We keep meeting parks departments and council estates that can't find people to sweep paths at five in the morning. They want a driverless street sweeper that runs taught routes by itself, also under trees where satellite reception is poor. They buy by tender: price is scored, spares must be obtainable for ten years, and their own yard staff must change wearing parts with hand tools. Plan on 150 machines a year. Works cost should stay under 35,000 euros.

It has to sweep a strip at least 1.3 m wide, right up to kerbs and bench legs, and pick up leaves, grit, cups and drink cans. It must pass a 1.5 m gate and turn round in one go in a dead end 4.5 m wide. Sweep at 2.5 km/h or better and travel at 4. Paths climb 12% for long stretches, with short 20% ramps. Six hours on a charge, with one filling of water for the dust. It should hold 60 litres and 50 kg of litter, and one person empties it, with no more than 25 kg of litter in any lift. Empty it may weigh 400 kg, because of the tail lifts they own. It lives outdoors: IP54.

The public will be all round it. Work to ISO 3691-4 as far as it applies. It must stop before it reaches a person, standing or lying, whichever way it's driving, and there must be stop buttons that anybody can find. If anything that reaches out to the side catches a bollard or an ankle, it has to give way at no more than 150 N and come back undamaged.

## Design

**What the paths and gates ask**

Laden, the machine may weigh 350 kg empty plus 50 kg of litter and 50 kg of water: 450 kg, or 4,415 N. With 2.5% rolling resistance, a 12% climb takes 526 + 110 = 636 N, and a 20% ramp 976 N. On wheels of 300 mm that is 95 and 146 N m at the axle. People, not hills, set the peak: a stop at 2.3 m/s² while going down 20% takes (1,035 + 866) × 0.15 = 285 N m.

**Brush the litter in, don't only suck it**

A suction sweeper that swallows cans needs a hose of about 150 mm. At 30 m/s that moves 0.53 m³/s, and at 5 kPa it takes 2.7 kW before losses, or 16 kWh in six hours. Such a battery alone would weigh about 150 kg. So a roller brush, 280 across and 600 long, throws the litter over itself into the hoppers. A 450 W blower only holds the dust in, through a 4 m² filter.

**1.3 m of sweep through a 1.5 m gate**

A fixed roller 1.3 m long would pass the gate, but it ends inside the bodywork and never reaches a kerb. Two disc brushes of 424 on swinging arms do. Their axes stand 540 from the middle, so the swept width is 2 × (540 + 212) = 1,504 mm. Swung 45 degrees forward, they bring the width down to 2 × (154 + 273 + 212) = 1,278.

The outer discs reach inward only to 328 mm from the middle, and the roller ends at 300. A second pair of discs at 355 closes that gap.

**One steered wheel for the dead end**

Two front wheels with 30 degrees of lock on the 865 wheelbase would need a circle of 5.3 m. One wheel that turns 60 degrees puts the turning centre 865 / tan 60° = 499 mm from the middle. The stowed brush then runs on a radius of 1.965 m, a circle of 3.93 m.

If that wheel carried half the laden weight, turning it on the spot would take about 2,200 N × 0.8 × 25 mm = 44 N m. A 200 W servo, 25:1 in its gearbox and 80:20 at the kingpin, gives 58. The kingpin runs in two 30206 taper bearings. A side blow of 1,100 N at the ground bends its 30 mm seat with 273 N m, about 103 MPa in C45.

The rear is a bought 34:1 differential axle with a 1.2 kW motor and a spring brake: 122 N m rated, 298 peak.

**Arms that give way**

Each arm stands on a 20 mm post. A spring holds its lever against a self-locking actuator. At rest it pulls 45 + 1.7 × 94.7 = 206 N on 104 mm: 21 N m, or 56 N at the brush's axis, 386 mm out. An 85 mm slot in the actuator's eye lets the arm fold back 35 degrees without loading the screw.

A parallelogram of 216 mm links keeps the brush level. A relief spring carries part of the head and leaves about 37 N on the bristles. At full lift the actuator needs about 11 N m, with a kilogram of wet dirt, and its 500 N on 53 mm gives 27. The arms are stainless steel, because they work in spray.

The roller frame is lifted by 1,000 N on a 90 mm lever. If all of its 22 kg hung at the roller, 250 mm from the pivot, it would need 54 N m against 88 rated.

**Seeing a person who lies down**

One safety scanner stands in the nose and one behind each half of the front cover. Their planes are at 180 and 190 mm, under the 200 of a lying test piece. From 5 km/h the machine runs 0.12 s × 1.39 m/s, then brakes over 0.42 m: 0.59 m in all, inside fields of 1 m.

A switch on each arm trips at 3 degrees of fold. That leaves 386 × (sin 35° − sin 3°) = 201 mm. With arms out I therefore hold the machine to 3 km/h, where a stop takes 0.15 m plus 25 mm for a 30 ms response. The sprung bumper has 40 mm of travel and guards only a creep of 0.25 m/s.

A roof lidar finds the way under trees, where the satellite receiver cannot.

**Two tubs, because one person lifts them**

One tub of 70 litres would mean a 50 kg lift. Two of 35 litres ride in a drawer with 550 mm of travel. Its slides slope by 3 degrees, so the tubs drop off their foam seals as they come out, and each is lifted straight up by its own bar.

Water: the tank holds 50 litres to the brim, but the float valve hangs 26 mm under its roof and the strainer ends 9 mm above its floor, so perhaps 43 can be used. Two nozzles of 0.1 l/min, open two thirds of the time, would take 48 in six hours and run dry after 5.4. The controller must therefore open them only half of the time, which takes 0.2 × 360 × 0.5 = 36 litres; in the model it is still two thirds.

**Making 150 a year**

The cost aim decides the skin. An injection mould for a shell 1.2 m long costs perhaps 150,000 euros, or 250 a shell over four years, and the two sides need one each. Vacuum forming needs about a tenth of that. So the large covers are formed ASA, 4 mm thick (4.5 for the turret), with at least 3 degrees of draft and routed openings. Only small repeated covers are moulded: ten sonar bezels a machine, and the outer brush motors' covers and caps.

The frame is S235: square tube and laser-cut plate, welded and powder coated. If the whole laden weight stood midway between the axles, each 40 × 40 × 2.5 rail would carry 477 N m, or 114 MPa. Tubs and tank are rotationally moulded HDPE. Pins, posts and hubs are turned.

Axle, gearmotors, actuators, scanners, bearings and slides are catalogue parts, which also serves the ten years of spares.

**Leads that cross a joint**

The battery is 51.2 V, 120 Ah. Drivers sit behind the right door, supplies and controller behind the left. Brush cables and spray hoses pass under each post's axis and hang in a loop along the links. Leads to the doors run along the hinge line, where they twist instead of bending.

**Building and servicing it**

The coated frame gets its rivet nuts, then rear axle, steering, roller, the inner brushes' frame, bumper and arms. Filter, tank and electrics follow, then turret, mast, front cover, drawer, rear cover and doors, and last nose cover and disc brushes.

A worn roller slides out through the right door, after four thumb screws, a ball lock pin and a set screw. The filter comes out there too, after four wing nuts. A disc brush hangs on three bolts.

**Check against the brief**

- Sweep 1.3 m: met, 1,504 mm over the bristles. The discs tilt 3 degrees forward, and pressing them down by 2 mm already sweeps 1.32 m.
- Kerbs: to be tested. The bristles reach 96 mm beyond the brush's solid block, but the tilt holds their outermost tips about 10 mm off the ground, so they must bend against the kerb to clean its foot. Bench legs: to be worked out. The scanners' fields reach 1 m beyond the brushes and would stop the machine at a leg, a gatepost or the walls of a dead end, so they must narrow there without losing a person.
- Gate 1.5 m: met, 1,278 mm stowed.
- Dead end 4.5 m: met, 3.93 m with brushes stowed.
- Speeds of 2.5 and 4 km/h: met, 3 sweeping and 5 travelling, which is the axle's 88 rpm on 300 mm wheels.
- Slopes: 12% met on torque, 95 of 122 N m; wet grip is to be tested. **20% ramps: missed where the foot is sharp.** The torque is there, 146 of 298 N m, but 557 mm ahead of the steered wheel such a ramp has risen by 111 mm, and the bumper hangs only 74 above the ground. Bumper, nose cover, end plate and arm pivots must rise above the ramp's line, with the bumper still below the nose scanner's plane at 180. The castors must move back: they stand up to 250 mm ahead of the wheel, where the ramp has risen by 50, and give only 40. The stowed discs must lift by more than their 80: they reach 835 mm ahead, where it has risen by 167. Whether the bumper then still catches a foot is to be tested.
- Six hours: to be tested. 6.14 kWh lasts 6.1 h at an average of 1 kW, with no reserve for an ageing battery, so the battery must grow or the draw shrink.
- One filling of water: **missed as drawn**, six hours take 48 of perhaps 43 usable litres. With the nozzles open half of the time they take 36; whether that lays the dust is to be tested.
- Litter: 50 kg met, on slides rated for 100. **25 kg a lift: missed with grit.** At about 1.5 kg a litre a full tub holds 52 kg, so the drawer must weigh the tubs and stop the sweeping at 50 kg in all; how far their foam seals upset that reading is to be tested. Pulled out, with the tubs clear of the foam, it must show the litter in each, and what is over 25 is shovelled out before the lift; a tub adds 2 to 3 kg to the lift. 60 litres: to be tested. The tubs hold nearly 70 to the brim, but half of that lies above the lower edge of their ports, where litter has to heap up.
- Leaves, grit, cans and cups: to be tested. The hood is 8 mm from the bristles, and under 1 mm at the lowest roller position, so bulky litter must ride among the bristles; if it jams, the hood must stand further off.
- Mass: met by estimate, 350 of 400 kg, but what this list adds must be counted in. IP54: to be tested. Frost: the battery must not be charged below 0 °C, so it needs a heater, which the model lacks.
- Stopping for people: forward, to be tested. Brush motors shade part of the corner fields. Going down a 20% ramp, 2.3 m/s² would need a grip of 1,901 / 2,207 = 0.86 even with half the laden weight on the braked rear wheels, and a 12% path (1,035 + 526) / 2,207 = 0.71, so it must go slower on both. Merely holding it on the ramp takes 866 / 2,207 = 0.39, which wet leaves may not give, so the steered wheel needs a brake too. With up to 400 N on each unbraked castor, that brings it to 866 / 3,615 = 0.24; whether wet leaves give that, and how fast it may then go down, is to be tested. **Backward: missed.** The rear has ultrasonic sensors and a camera, but no safety scanner, so routes must avoid reversing near people. Further scanners must cover the rear and what the brush motors hide. None of the changes called for in this list is in the model below yet, and it can't be released without them.
- Stop buttons: one ahead of the turret and one on the rear shoulder. Whether anybody finds them is to be tested; from the front the first is a metre behind the bumper, so the nose needs one too.
- Brush gives way by 150 N: driving forward, to be tested, and so is its coming back undamaged. By calculation it takes 56 N at first, 81 at full fold, and 128 on the inner edge of the brush's block. **On the links, within 140 mm of the post at first and 210 at full fold: missed.** There the spring's 21 to 26 N m means more than 150 N. **From behind or straight from the side: missed.** There the self-locking actuator or the post holds the arm. Each post needs a sprung mount that carries its actuator and swing spring too, yields backward, forward and inward under 150 N, and has a switch that stops the machine. Backward it must give more than the 175 mm of a stop from 3 km/h, and the castors, now 53 mm behind the post's block, must clear that room; whether they then still steady the machine, and how slowly it must reverse and turn, has to be worked out.
- Taught routes under trees: to be tested. **ISO 3691-4: missed** while no safety scanner looks backward; the performance levels of the safety functions have yet to be worked out.
- Hand tools: met by the layout. Ten years of spares: to be tested; catalogue parts help, but their makers have yet to confirm it.
- Cost under 35,000 euros: not shown, and to be costed before release. Formed covers, flat laser-cut parts and catalogue drives serve it.

design.py (build123d, millimetres) builds the pieces and their assembly, and ends with product, the parts list, where each made piece names the folder of its shop programs. Its other words: bodies: what moves as one, the first standing still; joins: how the copies of a body hold; joints: a tree, each at 0 in the pose drawn; stops: copies that meet at the end of a range; loops: pins that close a linkage; couples: gears, screws, belts and cables; followers: pushed along until they touch; rolls: how it runs on the floor; springs: their two ends; cables: drawn only; order: each copy with the way it comes from, and how far; show: about six seconds of the product at work; along: threaded on before the wire is fixed; carries: the load of its use; yearly: how many are made in a year; spec: the ratings, loads, sizes and flows of such a product; drives: what moves each axis; tools: tool points with their payload. Part 1 of 7:

FILE: design.py
"""Driverless street sweeper. x runs forward, y to the left, z up; the origin lies on the ground under the rear axle."""

import math
from contextlib import contextmanager
from functools import cache

from build123d import *


UP, DOWN, FRONT, BACK, LEFT, RIGHT = (0, 0, 1), (0, 0, -1), (1, 0, 0), (-1, 0, 0), (0, 1, 0), (0, -1, 0)
SIDES = {"right": -1, "left": 1}
PITCH = {3: 0.5, 4: 0.7, 5: 0.8, 6: 1, 8: 1.25, 10: 1.5, 12: 1.75}
CLEAR = {3: 3.4, 4: 4.5, 5: 5.5, 6: 6.6, 8: 9, 10: 11, 12: 12.5}  # clearance holes
CLINCH = {4: (5.4, 7.9, 2), 5: (6.4, 8.7, 2), 6: (8.7, 11, 4)}  # self-clinching nuts: hole, body and height
SPACER, LID_SLEEVE = (6.4, 12, 6), (5.3, 8, 7.5)  # a screw clamps through it, so that the panel or lid round it floats on foam that is squeezed by a quarter

# Covers. Outlines are corners (u, v, radius); facets are three points each.
WALL, TURRET_WALL, DRAFT = 4, 4.5, 3
HALF_WIDTH, SEAM_Y = 475, 356  # widths
SKIRT_Z, BELT_Z = 78, 285
SIDE_OUTLINE = [(-112, 30, 30), (668, 30, 30), (884, 165, 30), (876, 265, 200), (812, 465, 1200), (640, 862, 150), (270, 872, 4000), (-243, 838, 110), (-306, 290, 1500), (-314, 160, 30)]
CROWN_OUTLINE = [*SIDE_OUTLINE[:4], (832, 575, 700), (682, 861, 150), *SIDE_OUTLINE[6:]]  # the front cover swells to this in the middle
SIDE_SECTION = [(469, 0, 0), (HALF_WIDTH, BELT_Z, 300), (458, 750, 250), (392, 900, 0)]
FRONT_FACET = [(706, HALF_WIDTH, BELT_Z), (574, 458, 740), (876, 392, 262)]
REAR_FACET = [(-205, HALF_WIDTH, BELT_Z), (-165, 458, 740), (-306, 425, BELT_Z)]
RECESS_Y, RECESS_MARGIN = 443, 7
RECESS_LEANS = [22, 26, 40, 62, 62, 50, 36]  # of the bevel along each edge of the panel
PANEL_OUTLINE = [(-55, 243, 8), (607, 243, 8), (654, 276, 12), (536, 682, 10), (245, 692, 3000), (-73, 675, 10), (-104, 276, 12)]
PANEL_T, FOAM_T, FOAM_FITTED = 3, 4, 3
GASKET_OPENING = [(-73, 320, 8), (550, 320, 25), (470, 640, 25), (-38, 640, 25), (-73, 420, 25)]
PANEL_SCREWS, PANEL_HOLE = [(-57, 651), (-60, 284)], 15  # the holes leave the acrylic room to grow in the sun
SIDE_HINGE_Z, SIDE_HINGE_AXIS, SIDE_HINGE_SCREWS, SIDE_DOOR = (400, 640), (353, 14), (-19, 31), 90  # each shell is a door, hinged through the rear cover on the frame
STILE_U, HINGE_BAR_END, RIB_END, RIB_DEPTH, DOOR_STRAP = (21, 45), 25, 800, 30, (590, 40, 3)  # the door's own frame
STAY_PINS, STAY_D, STAY_ROD_D, STAY_PIN_HOLE, STAY_BUSH = [(26, 152), (68, 420)], 20, 12, 6.1, (6, 8)  # on the hoop and on the door: outward and forward from the hinge's axis
STAY_LUG_T = 6  # both lugs, the stay's bush and its play lie within the grip of the lock pin
DOOR_SEAL, DOOR_SEAL_Z, ROOF_SEAL = (20, 5), 300, (4.5, 10, 696)  # its size and how far it stands out of the shell; its ends; thickness, height and length
BRUSH_NOTCH = (745, 392, 140)  # x, y and diameter: the shell's lower wall is cut away over the inner brush
FLAP_AT, FLAP_SIZE, FLAP_BARREL, FLAP_SCREWS = (-26, 368), (90, 74, 20), (12, 38), [(x, z) for x in (-32, 32) for z in (-26, 26)]
BAND_STEP, BAND_WALLS = 7, {"roof": TURRET_WALL, "front": WALL, "rear": WALL}  # the middle covers lie this far inside the side shells
FRONT_LEAN, CROWN_PLAY = 22, 0.45  # what a flat bezel bridges on the crown
SEALING_WASHERS, SEAL_SQUEEZE = {"Sealing washer M12": (12.5, 26, 2), "Sealing washer M22": (22.3, 30, 3)}, 0.3  # under nuts on curved walls
RIMS = {"roof": Plane((0, 0, 795), FRONT, UP), "rear": Plane((-203, 0, 0), RIGHT, BACK),
        "front": Plane((545, 0, 850), LEFT, (math.cos(math.radians(FRONT_LEAN)), 0, math.sin(math.radians(FRONT_LEAN))))}
ROOF_ENDS = (-200, 539)
TURRET_SIDE = [(0, 275, 845), (300, 275, 845), (0, 185, 1125)]
TURRET_CHEEK = [(356, 270, 860), (244, 191, 1105), (478, 135, 860)]
TURRET_BEVEL = [(-54, 183, 1131), (230, 192, 1103), (-54, 143, 1160)]
TURRET_REAR = [(-152, 0, 845), (-152, 100, 845), (-58, 0, 1150)]
TURRET_FRONT = [(478, 0, 860), (478, 100, 860), (318, 0, 1110)]
TURRET_TOP = [(-45, 0, 1162), (-45, 100, 1162), (300, 0, 1132)]
PAD_Z, PAD_OUTLINE = 1174, [(-36, -120, 30), (252, -92, 30), (252, 92, 30), (-36, 120, 30)]
FRONT_BOSS, REAR_BOSS = [(-95, -50, 15), (95, -50, 15), (78, 175, 20), (-78, 175, 20)], [(-175, -40, 15), (175, -40, 15), (162, 152, 20), (-162, 152, 20)]
SERVICE_AT, SERVICE_OPENING, SERVICE_RIM = (68, 15), (264, 116), 18  # the rear boss is a hatch: its middle and height, its opening and the rim round this
SERVICE_FRAME_T, SERVICE_FOAM, SERVICE_SCREWS = 4, (3, 2), [(u, v) for u in (-136, 0, 136) for v in (-67, 67)]  # the foam free and fitted
SIDE_CAMERA_AT, SIDE_CAMERA_D, CAMERA_BARREL, BEZEL_SCREW_PCD = (165, 1024), 66, 40, 49
GRILLE_D, GRILLE_PITCH, GRILLE_Z, GRILLE_X = 5, 16, (884, 975), 182
GRILLE_ROWS = [11, 10, 10, 9, 9, 8, 8]  # holes in each row, from the bottom
GRILLE_PLATE, REAR_CAMERA_V, WARNING_LAMP_V = (176, 108, 78), 200, 262
VISOR_WIDTH, VISOR_PROFILE = 170, [(240, 0, 0), (304, 0, 0), (284, 18, 20), (240, 20, 3)]
FRONT_CAMERA_AT, FRONT_CAMERA_DIP, FRONT_CAMERA = (223, -1), 10, (132, 40, 14)  # it looks 10 degrees down, and sees the ground from 0.3 m ahead of the bumper
POD_V, POD_OPENING, POD_WALL, POD_FLANGE = 217.5, (140, 57), 3, (8, 5, 2)  # the camera's seat is let into the turret
ROOF_ANTENNA_X = {"Radio antenna": 130, "Router antenna": 195}
STOP_BUTTONS, STOP_HOLE = {"roof": (512, 130), "rear": (-318, 760)}, 22.3  # (x, y) and (y, z)
CONTROLS_Y, CONTROLS_Z, REAR_SONARS = {"Isolator": 20, "Key": -90, "Reset": -160}, 705, (200, 330)
SIDE_SONARS, FRONT_SONARS, BEZEL_SEAT, LAMP_Z = [(-121, 198), (671, 198)], [(250, 675), (310, 385)], 7, 515
EXHAUST_Y, EXHAUST_SLOTS, EXHAUST_SLOT = 190, [668 + 16 * k for k in range(5)], (150, 8)
HATCH_Y, HATCH_Z = 310, (225, 566)  # the opening for the hopper
DOOR_Y, DOOR_Z, DOOR_LENGTH, DOOR_X, DOOR_DRAFT = 320, 592, 390, -326, 12
HINGE_Y, HINGE_AXIS, HINGE_SCREWS, LATCH_Z, LATCH_HOLE = 220, (9, 35), (-14, 14), 243, 20.2
HINGE_LEAF_V, HINGE_FLAP_V, HINGE_T, HINGE_HOLE = 28, -30, 6, 7.5  # the rear cover grows in its holes
DOOR_OPEN, DOOR_BUFFER, DOOR_BUFFER_AT = 170, (25, 40), (110, 727)  # the open door stands upright on a buffer, clear of the hoppers
NOSE_RIM_Z, NOSE_TOP_Z, NOSE_REAR_X, NOSE_KNEE_X, NOSE_SLOPE = 110, 270, 925, 1200, 10
NOSE_LOWER = [(908, -200, 30), (1300, -200, 900), (1460, -184, 40), (1496, 0, 600), (1460, 184, 40), (1300, 200, 900), (908, 200, 30)]
NOSE_UPPER = [(916, -164, 20), (1300, -162, 900), (1438, -150, 30), (1470, 0, 600), (1438, 150, 30), (1300, 162, 900), (916, 164, 20)]
NOSE_LEDGE = [(925, 0, 180), (925, 100, 180), (1480, 0, 212)]
NOSE_NOTCH, NOTCH_CUTTER = (1164, 1322, 172), (80, 222)  # for the outrigger: the ends of its arcs' centre line and its top; their diameter and y
NOSE_SCREWS_X, NOSE_SCREW_Y = (1115, 1345), 95
STEP_Y, STEP_WALL, STEP_X, STEP_TOP_Z = 135, 3, (832, 1084), 350
STEP_PROFILE = [(STEP_X[0], 182, 0), (STEP_X[1], 194, 0), (STEP_X[1], 318, 4), (964, 368, 4), (964, STEP_TOP_Z, 2), (STEP_X[0], STEP_TOP_Z, 0)]
STEP_SCREWS = [(960, 205), (1060, 205)]

# Safety laser scanners: one stands in the nose's tip, one hangs behind each half of the front cover
SCAN_RISE, NOSE_LIDAR_SCREWS, LIDAR_SHELF_T = 49, [(0, -22), (0, 22)], 6  # from a scanner's foot to its plane
NOSE_LIDAR_AT, CORNER_LIDAR_AT = (1443, 0, 180), (833, 185, 190)  # the planes pass over bumper and arms, and under the 200 of ISO 3691-4's lying test piece
NOSE_SLOT, NOSE_SLOT_H, CORNER_SLOT = [(1470, -230), (1503, 0), (1470, 230)], 20, (168, 340, 26)  # the cutter's path and width; from y to y, and height
NOSE_LIDAR_LEAD = (95, 212)  # y and z of the grommet in the end plate

# Mast
MAST_X, FOOT_T, FOOT_SCREWS = 36, 5, [(x, y) for x in (-17, 17) for y in (-74, 74)]
FOOT_Z = PAD_Z + 0.1  # the foot is bedded in sealant on the roof
RING_D, RING_BORE, RING_H, RING_SEAT, LIDAR_D, LIDAR_H, LIDAR_DOWELS, LIDAR_PLUG = 125, 105, 63, 41, 103, 72, 88.9, (-34, 0)
RING_PCD, RING_DECK, RING_FOOT_BORE = 111, 6, 98
RING_DRAIN, RING_DRAIN_AT = (4, 11), (0, RING_D / 2, RING_SEAT + 1)  # diameter, depth and mouth of the hole by which rain leaves the lidar's seat
FOOT_DRAIN, FOOT_DRAIN_ANGLE = 6, 150  # the slot that drains the room under the lidar
LIDAR_DOWEL, DIAMOND = (4, 10), (2.7, 1.5)  # one of the two is relieved toward the other, to a rhombus of these half diagonals
ROD_D, ROD_WALL, ROD_R, ROD_FOOT_Y, ROD_HEAD_Y, ROD_KNEE_Z, ROD_CRANK = 14, 2.5, 28, 92, 54, 1365, 35
HEAD_D, HEAD_Z, HEAD_T, DOME_SCREWS, DOME_LEAD = 132, 1440, 24, [(-26, 0), (26, 0)], (0, 25)
MAST_LEADS = [LIDAR_PLUG, (0, -ROD_FOOT_Y), (0, ROD_FOOT_Y)]  # where cables pass the roof
ANTENNA_Z, ANTENNA_THREAD = 1500, (15.875, 2.309)  # 5/8-11 UNC

TUBE, HOOP_TUBE, INNER_TUBE = (40, 2.5, 4), (25, 2, 3), (30, 2, 3)  # size, wall, corner radius
FRAME_Y, RAIL_Z, RAIL_X = 351, 360, (-215, 730)
RAIL_Y, RAIL_TOP, RAIL_UNDER = FRAME_Y - TUBE[0] / 2, RAIL_Z + TUBE[0] / 2, RAIL_Z - TUBE[0] / 2
CHEEK_T, RIVET_NUT = 3, (7, 9)  # the thinner walls take rivet nuts M5: their hole and length
CHEEK_Y = FRAME_Y - TUBE[0] - CHEEK_T
CROSS_X, REAR_MEMBER_X, REAR_MEMBER_Z = (530, 710), -230, 210
HOOP_X, HOOP_Y, HOOP_Z, HOOP_R = (-123, 472), FRAME_Y - HOOP_TUBE[0] / 2, 805, 75
DECK_Z, DECK_T, DECK_X, DECK_OPENINGS = 565, 2, (-145, 457), [(-92, -241, 118, -45, 15), (-92, 45, 118, 120, 15)]
WAIST_Z, STUB_END_X = DECK_Z - HOOP_TUBE[0] / 2, 600
BRACKET_T, BRACKET_W, BRACKET_FOOT, BRACKET_REACH, BRACKET_Y = 6, 56, (-10, 10), 100, 432
KEEPER_SLOT, LOCK_BAR = (38, 13), (28, 6.6)  # a lock finds its keeper 5 either way along the door, and 3 up or down
BRACKETS = [(515, 1), (587, -1)]  # x, and whether it points up or down
LUG_T, LUG_W, LUG_REACH, LUG_GLUE, REAR_LUG_Z = 3, 25, 80, 28, (450, 650)
HINGE_BAR_T, HINGE_BAR_W, HINGE_ARM_W = 6, 25, 50  # the steel behind the hinges of all three doors
HINGE_BAR_Y = FRAME_Y - HOOP_TUBE[0] - HINGE_BAR_T
BULKHEAD_X, HOOD_X, SHEET_T, TUNNEL_Z = 189, 498, 2, 70
PORT, PORT_SPARE = (200, 110, 450), 6  # width, height and level of the way into each hopper, whose own opening is larger all round
HOOD_PROFILE = [(HOOD_X + 1, TUNNEL_Z), (HOOD_X + 1, 440), (BULKHEAD_X + SHEET_T + 0.3, PORT[2] + (PORT[1] + SHEET_T) / 2)]  # it ends flush with the port's top
HOOD_R, ROLLER_WAY_D, CHEEK_FRONT = 210, 292, (526, 215)  # the roller comes out sideways through either cheek
TUNNEL_SIDE = [(158, TUNNEL_Z, 8), (CHEEK_FRONT[0], TUNNEL_Z, 8), (*CHEEK_FRONT, 20), (430, 302, 100), (270, 302, 100), (158, 235, 20)]
TUNNEL_SCREWS = [(172, 130), (172, 205), (513, 114), (513, 190)]
FLAP_Z, SKIRT_T, SKIRT_SCREW_Z, STRIP_W = (6, 100), 3, 86, 24
FINGERS, FINGER_Z, SLIT_W = 15, (15, 70), 4  # of the front skirt, which lets litter in
CROSS_SKIRT_SCREWS, SIDE_SKIRT_SCREWS, SIDE_SKIRT_X = (-250, 0, 250), (-120, 0, 120), 345
BEAM_Y, BEAM_T, BEAM_Z, BEAM_X = 132, 6, 246, (690, 1305)
GUSSET_T, END_PLATE_T, CABLE_HOLE = 8, 6, (672, 282, 76)
NOSE_LEADS = [(990, way * 76) for way in (-1, 1)]  # where cables go down into the nose
GROMMETS = {"Roof grommet": (14, 6), "Mast grommet": (10, FOOT_T), "Nose grommet": (46, BEAM_T), "Motor grommet": (11, 3), "Lid grommet": (12, 3),
            "Gusset grommet": (CABLE_HOLE[2], GUSSET_T)}  # hole and wall
TRAY_X, TRAY_T, TRAY_Y = (482, 722), 3, 305
SHELF_Y, SHELF_T, SHELF_SCREW_Y = 150, 2, 110
SHELF_Z = HOOP_Z + HOOP_TUBE[0] / 2
PLATE_T, PLATE_X, PLATE_Z, PLATE_SCREW_X, PLATE_EAR_X, SUPPLY_END = 6, (13, 485), (342, 535), (22, 475), (40, 440), (615, 392)

# Wheels and steering
REAR_TYRE, TRACK = (300, 100), 750
AXLE_Z, AXLE_TUBE, AXLE_SEAT, AXLE_RUBBER, AXLE_PAD_T = REAR_TYRE[0] / 2, 50, 33, 5, 8
U_BOLT_Y, U_BOLT_R, WHEEL_PCD, HUB_FACE_Y = (289, 330), 30, 100, 367
AXLE_PAD_Z = AXLE_Z + AXLE_SEAT + AXLE_RUBBER
TRACTION_X, GEARCASE_Y = -140, 44
FRONT_TYRE, WHEELBASE, STEER = (200, 80), 865, 60
FORK_T, FORK_W, FORK_GAP, FORK_Z, FORK_PCD, FRONT_HUB = 6, 80, 100, 214, 54, 72
MODULE, GEAR_TEETH, PINION_TEETH, GEAR_T, BACKLASH = 2, 80, 20, 15, 0.1
PINION_X, PINION_Z, PINION_HUB, GEARBOX_PCD = WHEELBASE - MODULE * (GEAR_TEETH + PINION_TEETH) / 2, (214, 231, 240), 28, 52
KINGPIN_FLANGE_Z = FORK_Z + GEAR_T
TAPER_BEARING, TAPER_Z, SEAL = (30, 62, 17.25), (248, 283), (38, 62, 7)  # ISO 355 30206, and a DIN 3760 lip seal
HOUSING_D, HOUSING_Z, HOUSING_PCD, CAP_PCD, KINGPIN_TOP = (76, 118, 82), (240, 258, 312), 100, 72, 311
MAGNET, MAGNET_HOLDER = (6, 3), (18, 9)  # diameter and height: 6 of aluminium part the magnet from the steel all round
STOP_R, STOP_ANGLE = 68, 74  # the steering stops meet at 65 degrees
GEAR_GUARD_X, GEAR_GUARD_DROP, GEAR_GUARD_SCREWS = (728, 957), 30, [(x, way * 70) for x in (750, 935) for way in (-1, 1)]
CASTOR_AT, CASTOR_WHEEL, CASTOR_TRAIL, CASTOR_TURN = (1095, 151), (75, 25), 20, 180
CASTOR_Z, CASTOR_TRAVEL, CASTOR_SCREWS = (130, 195), 40, [(x, z) for x in (-21, 21) for z in (146, 180)]  # the barrel; its spring gives at the foot of a ramp

# Brushes
BRUSH_D, BRUSH_TILT, BRUSH_PCD, BRUSH_MOTOR_HOLES = 424, 3, 70, [(x, y) for x in (-36, 36) for y in (-36, 36)]
MOUNT_T, HUB_Z, BRUSH_STACK = 6, (-8, -17, -40), 15  # under the motor's face: the hub's top, its flange's underside, its end; what its bolts clamp
OUTER_FACE_Z, INNER_FACE_Z, INNER_X, INNER_Y = 98, 78, 720, 355
BRUSH_PLATE_D, BRUSH_PLATE_T, INNER_BLOCK_D = 232, 3, 200
COVER_D, COVER_SEAM, COVER_TOP, COVER_SCREW_R, CAP_CHAMFER = 148, 125, 174, 66.5, 0.8
COVER_DRAFT = 1.3  # over the height of the sleeve
EYE_POCKET = (61, 30, 38)  # its back from the cover's axis, width and height: room for the lift's slotted eye when the brush rides up
POST_X, POST_Y, POST_D, SWING, SWING_BACK = 1215, 154, 20, 45, 35  # an arm is stowed forward, and gives way backward until its lever meets the end plate
POST_STUB = 8  # a post stands out under its swing plate, for a fillet weld of 6 all round
BLOCK_W, BLOCK_Z, BLOCK_SCREWS = 76, (118, 172), [(x, z) for x in (-27, 27) for z in (132, 160)]
PIVOT_T, PIVOT_L, PIVOT_PLAY = 8, 10, 0.6  # the plates that take shoulder screws, the short shoulder, and the play beside a bush
BASE_Z, BASE_T, SWING_LEVER, LEVER_ANGLE, SWING_LENGTH = 108, PIVOT_T, 64, 8, 215
SPRING_LEVER, LEVER_TIP, SPRING_ANCHOR = 105, 124, (985, 45)
ARM_SPRINGS = {"Swing spring": (3.2, 30, 150, 1.7, 45), "Relief spring": (3, 22, 150, 2.9, 0)}  # wire, outside, free length between the pins, N/mm, initial tension
ARM_REACH, PIVOT_V, PIVOT_Z, PIVOT_RISE, LINK_LENGTH, LINK_SPACING, LIFT = 386, 66, 88, 24, 216, 55, 80
LINK_T, LINK_W, LINK_GAP, CLEVIS_GAP, PIN_D, BUSH_D = 5, 26, 40, 53, 12, 14
LINK_TUBE, LINK_TUBE_AT = (16, 2), 41  # from the end of a link that is clear of the actuator
LINK_SLOPE = math.degrees(math.asin(PIVOT_RISE / LINK_LENGTH))
HEAD_V = PIVOT_V + math.sqrt(LINK_LENGTH**2 - PIVOT_RISE**2)
LIFT_ANGLE = math.degrees(math.asin((PIVOT_RISE + LIFT) / LINK_LENGTH)) - LINK_SLOPE
PRESS_ANGLE, ARM_SINK = 5, 8  # as drawn the bristles just clear the ground; roller and arms sink this much lower, into dips and as they wear
NOZZLE_REACH, NOZZLE_V, NOZZLE_Z = 88, HEAD_V + 19, 172
EYE_W, EYE_PLAY = 20, 0.1  # the actuators' eyes
EYE_ROOT, EYE_THREAD, EYE_SLOT = 28, 15, 30  # each rod ends in a slot, along which its brush rides up by itself
SWING_SLOT, EYE_WINDOW = 85, (76, 112, 124, 140)  # an arm folds along this slot, 82 from stowed to its stop, and so never loads its actuator; the eye's way through the end plate
ARM_SWITCH, ARM_SWITCH_SCREWS, ARM_SWITCH_THREAD = (18, 22, 7), [(-21, -7.5), (-21, 7.5)], 6  # on that eye, 1 behind the head of its pin

ROLLER_D, ROLLER_L, ROLLER_AT, SHAFT_D = 280, 600, (350, 143), 20
ROLLER_PIN_Y, ROLLER_SPIGOT = 285, 26  # a slot in its left end takes the drive pin; the spigot on its right end reaches the bearing
LIFT_SHAFT_AT, ROLLER_LIFT, INNER_PIVOT = (600, 215), 13.4, (540, 105)  # 13.4 degrees lift the roller by 60
ARM_Y, ARM_T, BEARING_HOLES, HUB_D, HUB_L = 323, 8, 71, 36, 30
PULLEY_TEETH, BELT_PITCH, BELT_CENTRES, BELT_ANGLE, BELT_Y, BELT_W = (24, 96), 5, 269, 32, 368, 15
ROLLER_MOTOR_AT = (ROLLER_AT[0] + BELT_CENTRES * math.cos(math.radians(BELT_ANGLE)), ROLLER_AT[1] + BELT_CENTRES * math.sin(math.radians(BELT_ANGLE)))
ROLLER_MOTOR_PCD, ROLLER_SHAFT_Y, PULLEY_HUB, PULLEY_PIN = 66, (-358, 396), 26, 18
GUARD_Y, GUARD_R, GUARD_SCREWS, GUARD_PILLARS = (354, 407), (88, 42), [(115, 0), (195, 0)], (20, 50)  # the belt's guard, with its screws along the belt
LEVER_Y, LEVER_T, LEVER_UP, ANCHOR_X = -76, PIVOT_T, 90, 818
HORN_AT, HORN_Y, HANGER_Z, INNER_LIFT = (660, 128), 30, 345, (-3, 9)  # the inner brushes hang on an actuator of their own

# Bumper
BUMPER_D, BUMPER_WALL, BUMPER_R, BUMPER_Y = 25, 2, 45, 205
BUMPER_REAR, BUMPER_DEPTH, BUMPER_RISE = (1422, 87), 141, 27
BUMPER_END, CARRIER_T, STRIKER_T = 50, 8, 6  # under the nose the loop is closed by its carrier
GUIDE_Y, GUIDE_Z, GUIDE_SPAN, GUIDE_D, GUIDE_FLANGE = 45, 175, 215, 20, 1.5  # the rods run in bushes so far apart that a push on a corner cannot cock them
SWITCH_L, SWITCH_GAP, BUFFER, BUFFER_PILLAR = 60, 1, (20, 10), 40
GUIDE_X, NOSE_END_X = BEAM_X[1] - GUIDE_SPAN, BEAM_X[1] + END_PLATE_T
BUMPER_ROD_X = (GUIDE_X - GUIDE_FLANGE, BUMPER_REAR[0] - BUMPER_D / 2 - CARRIER_T)
BUMPER_TRAVEL = BUMPER_ROD_X[1] - NOSE_END_X - BUFFER_PILLAR - BUFFER[1]

ROTO_WALL = 4
DRAWER_AT, DRAWER_SLOPE, DRAWER_L, DRAWER_WALLS = (-274, 235), 3, 459, (62, 26)  # it sinks as it comes out, so that the hoppers leave the deck's gaskets
SLIDE, SLIDE_TRAVEL, SLIDE_AT, SLIDE_SCREWS, DRAWER_SCREWS = (450, 53, 19), 550, (6, 32), (40, 85, 385, 420), (50, 230, 410)  # over-travel brings the hoppers right out
DRAWER_Y = CHEEK_Y - SLIDE[2]
HOPPER_FRONT, HOPPER_TOP, HOPPER_Y, HOPPER_W, HOPPER_R = 175, 551, 143, 278, 12  # two tubs of 35 l, each for one person to lift
HOPPER_MOUTH, HANDLE_Z, HANDLE_SPAN = [(-98, -104, 20), (130, -104, 20), (130, 104, 20), (-98, 104, 20)], 235, 120
CARRY_BAR, HOPPER_WAIST, TAG_X, TAG_HOLE, TAG_GAP = (-52, 500, 20), 132, -129, 20, 6.5  # the bar's x, z and diameter
GASKET_T, GASKET_W = 20, 16  # soft foam, which each hopper squeezes by 6, give or take 3 for its moulding
FILTER_AT, FILTER_BOX, FILTER_Y, FILTER_T, FILTER_END_T = (12, 686), (236, 245), (-300, 130), 1.5, 3
FILTER_SCREWS, FILTER_D, FAN_INLET, FAN_OUTLET_Z, DUCT_D = [(x, z) for x in (-104, 104) for z in (-109, 109)], 190, 110, 16, 100
SHAKER_SCREWS = [(-42, 0), (42, 0)]
LID_SIZE, LID_SCREWS, FILTER_RAIL_D = 212, [(x, z) for x in (-90, 90) for z in (-90, 90)], 8
TANK_X, TANK_Y, TANK_Z, TANK_R, TANK_PLUG = (133, 453), 350, (DECK_Z + DECK_T, 812), 30, (293, 230, 60)
TANK_PORT, PROBE_AT, DRAIN_AT, FITTING_HOLE = (293, 700, 110), (230, 180), (400, 0), 20.5  # a hand reaches strainer and drain through the port, behind the left door
COCK_AT, COCK_TAB = (540, -395, RAIL_Z), (34, 3)  # the drain cock, behind the right door
STRAP_X, STRAP_T, STRAP_W = (190, 396), 1.5, 25
BATTERY_SIZE, BATTERY_X, BATTERY_SCREWS = (226, 570, 254), 602, [(x, y) for x in (-32, 68) for y in (-295, 295)]
PUMP_AT, PUMP_SCREWS, PUMP_BARBS = (-222, 165), [(-70, 0), (70, 0)], [(-48, 5), (-28, -15), (-18, 15)]
SPRAY_HOSE, FILL_HOSE = (8, 7), (12, 10)  # outside, and the barb that it goes on: the bores are 6 and 9
BOARD_SIZE, BOARD_T, STANDOFF, BOARD_AT, BOARD_HOLES = (190, 120), 1.6, 9, (280, 455), [(x, y) for x in (-89, 0, 89) for y in (-54, 54)]
# Only plugs whose pins are alike fit the same socket
PLUG_ROWS = {40: ["shaker", "lamp", "steering encoder", "battery", "drivers", "computer", "sonars", "safety relay", "supply"],
             -40: ["left swing", "left lift", "right swing", "right lift", "roller lift", "inner lift", "pump", "brake"]}
BOARD_PLUGS, PLUG_H = {name: (20 * k - 10 * (len(row) - 1), v) for v, row in PLUG_ROWS.items() for k, name in enumerate(row)}, 10
CASE_SIZE, CASE_ENTRY, CASE_EARS, CASE_SCREWS = (214, 148, 54), 43, [(u, v) for u in (-113, 113) for v in (-50, 50)], [(u, v) for u in (-102, 102) for v in (-69, 69)]
# Bought electrics: length over the ears, width, height
UNIT_SIZES = {"Traction driver": (170, 120, 46), "Motor driver": (150, 70, 36), "Brush driver": (150, 64, 30), "24 V converter": (84, 58, 34), "12 V converter": (84, 58, 34),
              "Safety relay": (150, 64, 36), "Fuse box": (140, 62, 36), "Contactor": (110, 62, 46),
              "Computer": (250, 170, 72), "Navigation unit": (120, 76, 32), "Router": (120, 76, 32)}
GLANDS, GLAND_PITCH, GLAND = {"Traction driver": (6, 1), "Fuse box": (5, -1), "Contactor": (3, -1)}, 24, (16, 12)  # how many heavy cores are bolted inside, and on which side they enter
RIGHT_UNITS = [("Brush driver", 60, 440), ("Brush driver", 130, 440), ("Motor driver", 210, 440), ("Motor driver", 290, 440), ("Traction driver", 400, 440)]
LEFT_UNITS = [("12 V converter", 60, 483), ("24 V converter", 60, 393), ("Safety relay", 125, 440), ("Contactor", 440, 470), ("Fuse box", 580, 464)]
# All three face the turret's hatch: the computer on the shelf, the others upright on the mast's post
SHELF_UNITS, POST_UNITS = [("Computer", -20, 0)], [("Navigation unit", -82, 960), ("Router", 82, 960)]
MAST_POST_X, RADIO_PLATE = 90, (290, 84, 3)


# ---------------------------------------------------------------- sketches and places

def rounded_polygon(corners, inset=0):
    """A face from corners (u, v, radius), drawn in by inset."""
    with BuildSketch(mode=Mode.PRIVATE) as sketch:
        with BuildLine():
            Polyline([c[:2] for c in corners], close=True)
        make_face()
        for u, v, radius in sorted(corners, key=lambda c: c[2]):
            if radius:
                fillet(sketch.vertices().sort_by_distance((u, v, 0))[0], radius)
        if inset:
            offset(amount=-inset, kind=Kind.INTERSECTION)
    face = sketch.sketch.face()
    return face if face.normal_at().Z > 0 else -face


def rectangle(u0, v0, u1, v1, radius=0):
    return [(u0, v0, radius), (u1, v0, radius), (u1, v1, radius), (u0, v1, radius)]


def shifted(points, distances, closed=True):
    """The corners of a polygon whose edges have each moved to their right by a distance."""
    points = [Vector(p[0], p[1]) for p in points]
    ends = points[1:] + points[:1] if closed else points[1:]
    normals = [(b - a).normalized().cross(Vector(UP)) for a, b in zip(points, ends)]
    corners = []
    for k, point in enumerate(points):
        i, j = (k - 1, k) if closed else (max(k - 1, 0), min(k, len(normals) - 1))
        n, m, d, e = normals[i], normals[j], distances[i], distances[j]
        turn = n.X * m.Y - n.Y * m.X
        move = n * d if abs(turn) < 1e-9 else Vector(d * m.Y - e * n.Y, e * n.X - d * m.X) / turn
        corners.append(((point + move).X, (point + move).Y))
    return corners


def bent(line, thickness, radius):
    """The section of a sheet along its middle line, with one inside radius at the bends."""
    turns = [0, *(math.copysign(1, (b[0] - a[0]) * (c[1] - b[1]) - (b[1] - a[1]) * (c[0] - b[0])) for a, b, c in zip(line, line[1:], line[2:])), 0]
    right, left = ([(*p, abs(turn) * (radius + thickness * (turn == side))) for p, turn in zip(shifted(line, [side * thickness / 2] * len(line), False), turns)] for side in (1, -1))
    return rounded_polygon(right + left[::-1])


def tube_section(size, wall, radius):
    with BuildSketch(mode=Mode.PRIVATE) as section:
        RectangleRounded(size, size, radius)
        RectangleRounded(size - 2 * wall, size - 2 * wall, radius - wall, mode=Mode.SUBTRACT)
    return section.sketch


def half_section(points):
    """The half section of a round piece about z, from points (radius, z)."""
    return Plane.XZ * rounded_polygon([(*p, 0)[:3] for p in points])


def star(outer, inner, count):
    return Face(Wire.make_polygon([polar(inner if k % 2 else outer, 180 * k / count) for k in range(2 * count)]))


def gear_outline(teeth):
    """Involute teeth of 20 degrees, with a tooth on +x, and round roots."""
    pitch = MODULE * teeth / 2
    base, tip, root = pitch * math.cos(math.radians(20)), pitch + MODULE, pitch - 1.25 * MODULE
    involute = lambda r: math.degrees(math.tan(a := math.acos(min(base / r, 1))) - a)
    half = lambda r: 90 / teeth - math.degrees(BACKLASH / 2 / pitch) + involute(pitch) - involute(r)
    low = max(base, root + 0.3 * MODULE)
    radii = [low + (tip - low) * (k / 5) ** 1.5 for k in range(6)]
    toe = min(half(low) + math.degrees(0.3 * MODULE / root), 170 / teeth)
    edges = []
    for k in range(teeth):
        at = lambda r, angle: Vector(*polar(r, 360 * k / teeth + angle))
        for side in (-1, 1):
            edges.append(Edge.make_spline([at(r, side * half(r)) for r in radii]))
            edges.append(Edge.make_three_point_arc(at(low, side * half(low)), at(root + 0.3 * (low - root), side * (half(low) + 0.25 * (toe - half(low)))), at(root, side * toe)))
        edges.append(Edge.make_three_point_arc(at(tip, -half(tip)), at(tip, 0), at(tip, half(tip))))
        edges.append(Edge.make_three_point_arc(at(root, toe), at(root, 180 / teeth), at(root, 360 / teeth - toe)))
    return Face(Wire(edges))


def polar(radius, angle):
    return radius * math.cos(math.radians(angle)), radius * math.sin(math.radians(angle))


def circle_of(diameter, count, start=0):
    return [polar(diameter / 2, start + 360 * k / count) for k in range(count)]


def seat(origin, axis=UP, x=None):
    """A place whose z runs along axis."""
    return Plane(Vector(origin), x or (FRONT if abs(Vector(axis).normalized().X) < 0.7 else LEFT), axis).location


def at_y(y):
    """The plane across y, with u along x and v along z; its normal is -y."""
    return Plane.XZ.offset(-y)


def upright_at(side, inner, thickness):
    """The place of a plate that is drawn in x and z and stands on that side, from inner outward."""
    return at_y(inner + thickness if side > 0 else -inner).location


def facet(points, inside, inset=0):
    """The plane through three points, facing away from a point inside."""
    a, b, c = map(Vector, points)
    normal = (b - a).cross(c - a).normalized()
    normal = normal if normal.dot(a - Vector(inside)) > 0 else -normal
    return Plane(a - normal * inset, z_dir=normal)


def uphill(plane):
    """The same plane with u level and v running uphill."""
    return Plane(plane.origin, Vector(UP).cross(plane.z_dir), plane.z_dir)


def across(points):
    return [(x, -y, z) for x, y, z in points]


def on_plane(plane, x=None, y=None, z=None):
    """The place on a plane that has two given coordinates."""
    free = Vector([float(c is None) for c in (x, y, z)])
    point = Vector(x or 0, y or 0, z or 0)
    point += free * ((plane.origin - point).dot(plane.z_dir) / free.dot(plane.z_dir))
    return Plane(point, uphill(plane).x_dir, plane.z_dir).location


def band_face(corner):
    """The flat of the middle covers that follows the side outline from that corner to the next."""
    (x0, z0, _), (x1, z1, _) = SIDE_OUTLINE[corner], SIDE_OUTLINE[corner + 1]
    return facet([(x0, 0, z0), (x0, 1, z0), (x1, 0, z1)], (250, 0, 400), BAND_STEP)


@cache
def band_skin(which, inset):
    """The skin of a middle cover."""
    half = SEAM_Y + 14
    with BuildPart(mode=Mode.PRIVATE) as skin:
        if which == "front":
            loft([at_y(y) * rounded_polygon(outline, BAND_STEP + inset) for y, outline in ((-half, SIDE_OUTLINE), (0, CROWN_OUTLINE), (half, SIDE_OUTLINE))])
        else:
            extrude(at_y(0) * rounded_polygon(SIDE_OUTLINE, BAND_STEP + inset), half, both=True)
    return skin.part


def on_skin(which, y, z):
    """The place on the front or rear cover that lies at y and z."""
    way = FRONT if which == "front" else BACK
    point, normal = max(band_skin(which, 0).find_intersection_points(Axis((0, y, z), way)), key=lambda hit: hit[0].dot(Vector(way)))
    return uphill(Plane(point, z_dir=normal)).location


def edges_on(part, plane):
    """The edges of the face of a part that lies in that plane."""
    return [f for f in part.faces().filter_by(GeomType.PLANE) if abs(plane.to_local_coords(f.center()).Z) < 1e-3 and f.normal_at().dot(plane.z_dir) > 0.9999][0].edges()


def seam(part, a, b):
    """The edges of a part that lie on the skins of both a and b."""
    skins = a.shell(), b.shell()
    return [e for e in part.edges() if all(skin.distance_to(e @ 0.4) < 1e-3 for skin in skins)]


# ---------------------------------------------------------------- features, for use inside a builder

def holes(points, diameter):
    """Round holes in the sketch being drawn."""
    with Locations(*points):
        Circle(diameter / 2, mode=Mode.SUBTRACT)


def drill(places, diameter, depth):
    """Holes down the z of each place, in the part being built."""
    with Locations(*places):
        Hole(diameter / 2, depth)


def tap(places, size, depth):
    """Blind threads, with the tap drill three pitches deeper."""
    drill(places, size, depth)
    drill(places, round(size - PITCH[size], 1), depth + 3 * PITCH[size])


def block(x0, y0, z0, x1, y1, z1, radius=0, mode=Mode.ADD):
    """A box between two corners, with round upright edges."""
    return extrude(Plane.XY.offset(z0) * rounded_polygon(rectangle(x0, y0, x1, y1, radius)), z1 - z0, dir=UP, mode=mode)


def rod(diameter, start, end, place=Location(), mode=Mode.ADD):
    """A cylinder along the z of a place."""
    with Locations(place * Pos(0, 0, (start + end) / 2)):
        Cylinder(diameter / 2, abs(end - start), mode=mode)


# ---------------------------------------------------------------- places that several pieces share

TURRET_INSIDE = (150, 0, 900)
TURRET_SIDES = {1: facet(TURRET_SIDE, TURRET_INSIDE), -1: facet(across(TURRET_SIDE), TURRET_INSIDE)}
TURRET_FACE = uphill(facet(TURRET_FRONT, TURRET_INSIDE))
LOWER_SIDES = {side: facet([(0, side * SIDE_SECTION[0][0], 0), (1, side * SIDE_SECTION[0][0], 0), (0, side * HALF_WIDTH, BELT_Z)], (0, 0, 0)) for side in (-1, 1)}
SIDE_CAMERA_SEATS = [on_plane(TURRET_SIDES[side], x=SIDE_CAMERA_AT[0], z=SIDE_CAMERA_AT[1]) for side in (-1, 1)]
GRILLE_SEATS = [on_plane(TURRET_SIDES[side], x=GRILLE_X + GRILLE_PITCH * (k - (count - 1) / 2), z=GRILLE_Z[0] + (GRILLE_Z[1] - GRILLE_Z[0]) * row / (len(GRILLE_ROWS) - 1))
                for side in (-1, 1) for row, count in enumerate(GRILLE_ROWS) for k in range(count)]
TURRET_BACK = uphill(facet(TURRET_REAR, TURRET_INSIDE))
POD, SERVICE = TURRET_FACE.location * Pos(0, POD_V), TURRET_BACK.location * Pos(0, *SERVICE_AT)
FRONT_CAMERA_SEAT = TURRET_FACE.location * Pos(0, *FRONT_CAMERA_AT) * Rot(math.degrees(math.asin(TURRET_FACE.z_dir.Z)) + FRONT_CAMERA_DIP, 0, 0)
ANTENNA_SEATS = {name: Pos(x, 0, PAD_Z) for name, x in ROOF_ANTENNA_X.items()}
MAST = Pos(MAST_X, 0, 0)
STOP_SEATS = {"roof": on_plane(band_face(5), x=STOP_BUTTONS["roof"][0], y=STOP_BUTTONS["roof"][1]), "rear": on_skin("rear", *STOP_BUTTONS["rear"])}
STOP_DEPTHS = {"roof": TURRET_WALL, "rear": WALL + 3.2}  # to the contacts; at the rear a washer takes up the curve
GRILLE_BACKS = [on_plane(TURRET_SIDES[side].offset(-TURRET_WALL), x=GRILLE_X, z=sum(GRILLE_Z) / 2 - 1) * Rot(180, 0, 0) for side in (-1, 1)]
SPEAKER, VENT = (place * Pos(0, 0, SHEET_T) for place in GRILLE_BACKS)
REAR_CAMERA_SEAT, WARNING_LAMP_SEAT = (TURRET_BACK.location * Pos(0, v) for v in (REAR_CAMERA_V, WARNING_LAMP_V))
CONTROL_SEATS = {name: on_plane(band_face(7), y=y, z=CONTROLS_Z) for name, y in CONTROLS_Y.items()}
REAR_SONAR_SEATS = [seat((DOOR_X, side * REAR_SONARS[0], REAR_SONARS[1]), BACK, RIGHT) for side in (-1, 1)]
SIDE_HINGES = {side: [on_plane(band_face(7), y=side * SIDE_HINGE_AXIS[0], z=z) * Rot(0, 0, 90 + 90 * side) for z in SIDE_HINGE_Z] for side in (-1, 1)}  # x runs outward
SHELL_BACK = Pos(SEAM_Y - 20 - SIDE_HINGE_AXIS[0], 0, BAND_STEP + 1) * Rot(0, DRAFT, 0) * Pos(SIDE_HINGE_AXIS[0] + 20 - SEAM_Y, 0)  # the shell's rear wall, seen from a hinge
LEAF_SEATS, WING_SEATS = ([wall * Pos(u, v) for v in HINGE_SCREWS] for wall, u in zip((Pos(), SHELL_BACK), SIDE_HINGE_SCREWS))
SIDE_HINGE_SPAN = (SIDE_HINGES[1][1].position - SIDE_HINGES[1][0].position).length
STAY_PLANE = seat((0, 0, SIDE_HINGE_AXIS[1]), LEFT, FRONT)  # seen from the upper hinge: square to its axis, with x outward and y forward
DRAWER = Pos(DRAWER_AT[0], 0, DRAWER_AT[1]) * Rot(0, -DRAWER_SLOPE, 0)
SIDE_SONAR_SEATS = {side: [on_plane(LOWER_SIDES[side], x=x, z=z) for x, z in SIDE_SONARS] for side in (-1, 1)}
FRONT_SONAR_SEATS = [on_skin("front", side * y, z) * Pos(0, 0, CROWN_PLAY) for side in (-1, 1) for y, z in FRONT_SONARS]
LAMP_SEAT = on_skin("front", 0, LAMP_Z)
DOOR = Plane(on_plane(band_face(7), y=0, z=DOOR_Z))
DOOR_TOP = DOOR.location * Rot(DOOR_DRAFT - 90, 0, 0)  # the door's upper wall: -y runs out along it
HINGE_SEATS = {"cover": [DOOR.location * Pos(side * HINGE_Y + u, HINGE_LEAF_V) for side in (-1, 1) for u in HINGE_SCREWS],
               "door": [DOOR_TOP * Pos(side * HINGE_Y + u, HINGE_FLAP_V) for side in (-1, 1) for u in HINGE_SCREWS]}
LATCH_SEAT = seat((DOOR_X, 0, LATCH_Z), BACK, RIGHT)
DOOR_BUFFER_SEAT = on_plane(band_face(7), y=DOOR_BUFFER_AT[0], z=DOOR_BUFFER_AT[1])
NOSE_SLOPE_FACE = Plane((NOSE_KNEE_X, 0, NOSE_TOP_Z), z_dir=(math.sin(math.radians(NOSE_SLOPE)), 0, math.cos(math.radians(NOSE_SLOPE))))
NOSE_SCREW_SEATS = [*(Pos(NOSE_SCREWS_X[0], side * NOSE_SCREW_Y, NOSE_TOP_Z) for side in (-1, 1)), *(on_plane(NOSE_SLOPE_FACE, x=NOSE_SCREWS_X[1], y=side * NOSE_SCREW_Y) for side in (-1, 1))]
BRACKET_Z = {1: DECK_Z, -1: RAIL_TOP + BRACKET_T}
DOOR_LOCKS = [(x, BRACKET_Z[way] + way * BRACKET_REACH) for x, way in BRACKETS]
FLAP_OPENING = rectangle(*(middle + way * (size / 2 + 2) for way in (-1, 1) for middle, size in zip(FLAP_AT, FLAP_SIZE)), 7)


def shell_holes(side):
    """Places and diameters of the holes in a side shell."""
    recess = lambda points, x=0, z=0: [seat((x + u, side * RECESS_Y, z + v), (0, side, 0)) for u, v in points]
    return [(recess(PANEL_SCREWS), CLEAR[6]), (recess(DOOR_LOCKS), 10.2), (recess([(FLAP_BARREL[0], 0)], *FLAP_AT), FLAP_BARREL[1]), (recess(FLAP_SCREWS, *FLAP_AT), CLEAR[4]),
            (SIDE_SONAR_SEATS[side], CLEAR[12]), ([place * screw for place in SIDE_HINGES[side] for screw in WING_SEATS], CLEAR[5])]


def front_lug(z):
    """Where the front cover's lug is screwed to a member at that height: x, z."""
    rim = RIMS["front"]
    return on_plane(rim.offset(-LUG_REACH), y=0, z=z).position.X, z


LUG_SCREWS = {"roof": [(x, RIMS["roof"].origin.Z - LUG_REACH) for x in HOOP_X], "rear": [(HOOP_X[0], z) for z in REAR_LUG_Z], "front": [front_lug(RAIL_Z), front_lug(WAIST_Z)]}
INNER = Pos(INNER_X, 0, INNER_FACE_Z + 0.5) * Rot(0, BRUSH_TILT, 0)  # the inner brushes' frame, with z = 0 on the motors' faces
SWING_STUD, SPRING_STUD = polar(SWING_LEVER, LEVER_ANGLE), polar(SPRING_LEVER, LEVER_ANGLE)  # from the post: inboard, forward
SWING_ROD_AT = (POST_X + SWING_STUD[1], POST_Y - SWING_STUD[0])
SWING_CASE_X, SWING_Z = SWING_ROD_AT[0] - SWING_LENGTH, BASE_Z + BASE_T + EYE_PLAY + EYE_W / 2
BUMPER = Pos(BUMPER_REAR[0], 0, BUMPER_REAR[1]) * Rot(0, -BUMPER_RISE, 0)


def in_inner(x, z):
    """A point of the side view in the inner brushes' frame."""
    point = (INNER.inverse() * Pos(x, 0, z)).position
    return point.X, point.Z


def unit_screws(name):
    return [(0, way * (UNIT_SIZES[name][0] / 2 - 6)) for way in (-1, 1)]


# ---------------------------------------------------------------- the skin: each body is drawn in by inset, 0 outside and WALL inside

@cache
def side_body(inset):
    foot = SEAM_Y - 20
    with BuildPart(mode=Mode.PRIVATE) as crown:
        extrude(Plane.YZ.offset(-340) * rounded_polygon([(200, 0, 0), *SIDE_SECTION, (200, 900, 0)], inset), 1240, dir=FRONT)
        for points, radius in ((FRONT_FACET, 50), (REAR_FACET, 160)):
            plane = facet(points, (250, 0, 400), inset)
            split(bisect_by=plane, keep=Keep.BOTTOM)
            fillet([e for e in edges_on(crown.part, plane) if WALL + 1 < e.center().Z < 895 and -339 < e.center().X < 899 and e.center().Y > 300], radius - inset)
    with BuildPart(mode=Mode.PRIVATE) as recess:
        for rise in (0, 45):
            out = [RECESS_MARGIN + inset * math.tan(math.radians(45 - lean / 2)) + rise * math.tan(math.radians(lean)) for lean in RECESS_LEANS]
            corners = [(*p, c[2] + (out[k - 1] + out[k]) / 2) for k, (p, c) in enumerate(zip(shifted(PANEL_OUTLINE, out), PANEL_OUTLINE))]
            with BuildSketch(at_y(RECESS_Y - inset + rise)):
                add(rounded_polygon(corners))
        loft(ruled=True)
    with BuildPart(mode=Mode.PRIVATE) as body:
        walls = extrude(at_y(foot) * rounded_polygon(SIDE_OUTLINE, inset - 1), 150, dir=LEFT, taper=DRAFT)
        add(crown.part, mode=Mode.INTERSECT)
        fillet(seam(body.part, walls, crown.part), 14 - inset)
        add(recess.part, mode=Mode.SUBTRACT)
        fillet(seam(body.part, recess.part, crown.part), 10 - inset)
        fillet(edges_on(body.part, Plane((0, RECESS_Y - inset, 0), z_dir=LEFT)), 4 + inset)
    return body.part


@cache
def band_body(which, inset):
    """The middle of the body beyond one of the rim planes, with drafted sides."""
    rim, half = RIMS[which], FRAME_Y + LUG_T + BAND_WALLS[which]
    with BuildPart(mode=Mode.PRIVATE) as body:
        add(band_skin(which, inset))
        for side in (-1, 1):
            wall = Plane(rim.origin + Vector(0, side * (half - inset), 0), z_dir=Vector(0, side, 0) + rim.z_dir * math.tan(math.radians(DRAFT)))
            split(bisect_by=wall, keep=Keep.BOTTOM)
            fillet(edges_on(body.part, wall), 8 - inset)
        split(bisect_by=rim.offset(-20))
    return body.part


def raised(plane, corners, height, inset, lean=20):
    """A pad with leaning sides and round edges, whose top lies height above a plane."""
    with BuildPart(mode=Mode.PRIVATE) as pad:
        top = plane.offset(height - inset)
        extrude(top * rounded_polygon(corners, inset * math.tan(math.radians(45 - lean / 2))), height + 25, dir=-plane.z_dir, taper=-lean)
        fillet(edges_on(pad.part, top), 8 - inset)
    return pad.part

@cache
def turret_body(inset):
    with BuildPart(mode=Mode.PRIVATE) as tower:
        block(-300, -350, 800, 600, 350, 1200)
        sides = [TURRET_SIDE, TURRET_CHEEK, TURRET_BEVEL]
        for points in [*sides, *map(across, sides), TURRET_REAR, TURRET_FRONT, TURRET_TOP]:
            split(bisect_by=facet(points, TURRET_INSIDE, inset), keep=Keep.BOTTOM)
        fillet([e for e in tower.edges() if e.center().Z > 801], 16 - inset)
        for swelling, blend in ((band_body("roof", inset), 6), (raised(Plane.XY.offset(PAD_Z - 30), PAD_OUTLINE, 30, inset, 8), 4),
                                (raised(TURRET_FACE, FRONT_BOSS, 14, inset), 3), (raised(TURRET_BACK, REAR_BOSS, SERVICE_AT[1], inset), 3)):
            add(swelling)
            fillet([e for e in tower.edges(Select.NEW) if e.center().Z > 801], blend + inset)
    return tower.part


@cache
def nose_body(inset):
    with BuildPart(mode=Mode.PRIVATE) as lower:
        extrude(Plane.XY.offset(NOSE_RIM_Z - 20) * rounded_polygon(NOSE_LOWER, inset), 200, taper=DRAFT)
        ledge = facet(NOSE_LEDGE, (NOSE_KNEE_X, 0, 0), inset)
        split(bisect_by=ledge, keep=Keep.BOTTOM)
        fillet(edges_on(lower.part, ledge), 14 - inset)
    with BuildPart(mode=Mode.PRIVATE) as nose:
        walls = extrude(Plane.XY.offset(NOSE_TOP_Z + 5) * rounded_polygon(NOSE_UPPER, inset), 130, dir=DOWN, taper=-5)
        profile = [(800, 0, 0), (1600, 0, 0), (1600, on_plane(NOSE_SLOPE_FACE, x=1600, y=0).position.Z, 0), (NOSE_KNEE_X, NOSE_TOP_Z, 700), (800, NOSE_TOP_Z, 0)]
        top = extrude(at_y(0) * rounded_polygon(profile, inset), 300, both=True, mode=Mode.PRIVATE)
        add(top, mode=Mode.INTERSECT)
        fillet(seam(nose.part, walls, top), 9 - inset)
        add(lower.part)
    return nose.part


@cache
def door_body(inset):
    """In the door's own frame: z = 0 on the rear cover, y = 0 at the door's upper edge."""
    with BuildPart(mode=Mode.PRIVATE) as body:
        spread = 10 * math.tan(math.radians(DOOR_DRAFT)) - inset / math.cos(math.radians(DOOR_DRAFT))
        extrude(Plane.XY.offset(-10) * rounded_polygon(rectangle(-DOOR_Y, -DOOR_LENGTH, DOOR_Y, 0, 40), -spread), 90, taper=DOOR_DRAFT)
        face = Plane(DOOR.location.inverse() * LATCH_SEAT).offset(-inset)
        split(bisect_by=face, keep=Keep.BOTTOM)
        fillet(edges_on(body.part, face), 12 - inset)
    return body.part


# ---------------------------------------------------------------- covers

@cache
def make_left_shell():
    with BuildPart() as shell:
        add(side_body(0))
        add(side_body(WALL), mode=Mode.SUBTRACT)
        split(bisect_by=at_y(SEAM_Y), keep=Keep.BOTTOM)
        split(bisect_by=Plane.XY.offset(SKIRT_Z))
        drill([Pos(*BRUSH_NOTCH[:2], SKIRT_Z)], BRUSH_NOTCH[2], 60)
        for places, diameter in shell_holes(1):
            drill(places, diameter, 2 * WALL)
    return shell.part


@cache
def make_right_shell():
    with BuildPart() as shell:
        add(mirror(make_left_shell(), Plane.XZ, mode=Mode.PRIVATE))
    return shell.part


def step_notch():
    """The front cover's notch for the step and the front wheel, in the cover's own frame."""
    top = RIMS["front"].to_local_coords(on_skin("front", 0, STEP_TOP_Z + 7).position).Y
    return rectangle(-STEP_Y - 2, -820, STEP_Y + 2, round(top), 10.5)


def scanner_slots():
    """In the front cover's own frame"""
    (inner, outer, height), level = CORNER_SLOT, round(RIMS["front"].to_local_coords(on_skin("front", *CORNER_LIDAR_AT[1:]).position).Y)
    return [rectangle(start, level - height / 2, end, level + height / 2, 10.5) for start, end in ((-outer, -inner), (inner, outer))]


@cache
def make_front_cover():
    rim = RIMS["front"]
    with BuildPart() as cover:
        add(rim.to_local_coords(band_body("front", 0)))
        add(rim.to_local_coords(band_body("front", WALL)), mode=Mode.SUBTRACT)
        split(bisect_by=Plane.XY)
        extrude([rounded_polygon(opening) for opening in (step_notch(), *scanner_slots())], 200, both=True, mode=Mode.SUBTRACT)
        drill([rim.location.inverse() * place for place in (*FRONT_SONAR_SEATS, LAMP_SEAT)], CLEAR[12], 2 * WALL)
    return cover.part


HATCH = rectangle(-HATCH_Y, HATCH_Z[0], HATCH_Y, HATCH_Z[1], 20)
EXHAUST_VENTS = [rectangle(-EXHAUST_Y - EXHAUST_SLOT[0] / 2, z - EXHAUST_SLOT[1] / 2, -EXHAUST_Y + EXHAUST_SLOT[0] / 2, z + EXHAUST_SLOT[1] / 2, 3.5) for z in EXHAUST_SLOTS]
REAR_HOLES = [([STOP_SEATS["rear"], *CONTROL_SEATS.values()], STOP_HOLE), ([*HINGE_SEATS["cover"], *(place * screw for side in (-1, 1) for place in SIDE_HINGES[side] for screw in LEAF_SEATS)], HINGE_HOLE),
              ([DOOR_BUFFER_SEAT], CLEAR[6])]
DOOR_HOLES = [([LATCH_SEAT], LATCH_HOLE), (HINGE_SEATS["door"], CLEAR[5]), (REAR_SONAR_SEATS, CLEAR[12])]


@cache
def make_rear_cover():
    rim = RIMS["rear"]
    with BuildPart() as cover:
        add(rim.to_local_coords(band_body("rear", 0)))
        add(rim.to_local_coords(band_body("rear", WALL)), mode=Mode.SUBTRACT)
        split(bisect_by=Plane.XY)
        extrude([rounded_polygon(opening) for opening in (HATCH, *EXHAUST_VENTS)], 200, dir=UP, mode=Mode.SUBTRACT)
        for places, diameter in REAR_HOLES:
            drill([rim.location.inverse() * place for place in places], diameter, 2 * WALL)
    return cover.part


@cache
def make_rear_door():
    with BuildPart() as door:
        add(door_body(0))
        add(door_body(WALL), mode=Mode.SUBTRACT)
        split(bisect_by=Plane.XY.offset(0.2))
        for places, diameter in DOOR_HOLES:
            drill([DOOR.location.inverse() * place for place in places], diameter, 2 * WALL)
    return door.part


TURRET_HOLES = [(GRILLE_SEATS, GRILLE_D), ([*SIDE_CAMERA_SEATS, REAR_CAMERA_SEAT], CAMERA_BARREL + 1), ([WARNING_LAMP_SEAT, *ANTENNA_SEATS.values()], CLEAR[12]), ([STOP_SEATS["roof"]], STOP_HOLE),
                ([MAST * Pos(*p, PAD_Z) for p in FOOT_SCREWS], CLEAR[6]), ([MAST * Pos(*p, PAD_Z) for p in MAST_LEADS], 16), ([SERVICE * Pos(*p) for p in SERVICE_SCREWS], CLEAR[5])]
TURRET_OPENINGS = {"camera pod": (POD, POD_OPENING, 5), "service hatch": (SERVICE, SERVICE_OPENING, 10)}


@cache
def make_turret():
    with BuildPart() as turret:
        add(turret_body(0))
        add(turret_body(TURRET_WALL), mode=Mode.SUBTRACT)
        split(bisect_by=RIMS["roof"])
        split(bisect_by=Plane.YZ.offset(ROOF_ENDS[0]))
        split(bisect_by=Plane.YZ.offset(ROOF_ENDS[1]), keep=Keep.BOTTOM)
        for places, diameter in TURRET_HOLES:
            drill(places, diameter, TURRET_WALL + 2)
        for place, size, radius in TURRET_OPENINGS.values():
            with BuildSketch(Plane(place)):
                RectangleRounded(*size, radius)
            extrude(amount=TURRET_WALL + 2, both=True, mode=Mode.SUBTRACT)
    return turret.part


def service_rim(thickness, screw_hole, opening=True):
    with BuildSketch(mode=Mode.PRIVATE) as outline:
        RectangleRounded(*(size + 2 * SERVICE_RIM for size in SERVICE_OPENING), 14)
        holes(SERVICE_SCREWS, screw_hole)
        if opening:
            RectangleRounded(*SERVICE_OPENING, TURRET_OPENINGS["service hatch"][2], mode=Mode.SUBTRACT)
    extrude(outline.sketch, thickness)


@cache
def make_service_lid():
    with BuildPart() as lid:
        service_rim(SHEET_T, CLEAR[4], opening=False)
    return lid.part


@cache
def make_service_gasket():
    with BuildPart() as gasket:
        service_rim(SERVICE_FOAM[0], CLEAR[4])
    return gasket.part


@cache
def make_service_frame():
    """Bonded behind the turret's hatch, it takes the lid's screws"""
    with BuildPart() as frame:
        service_rim(SERVICE_FRAME_T, 4)
    return frame.part
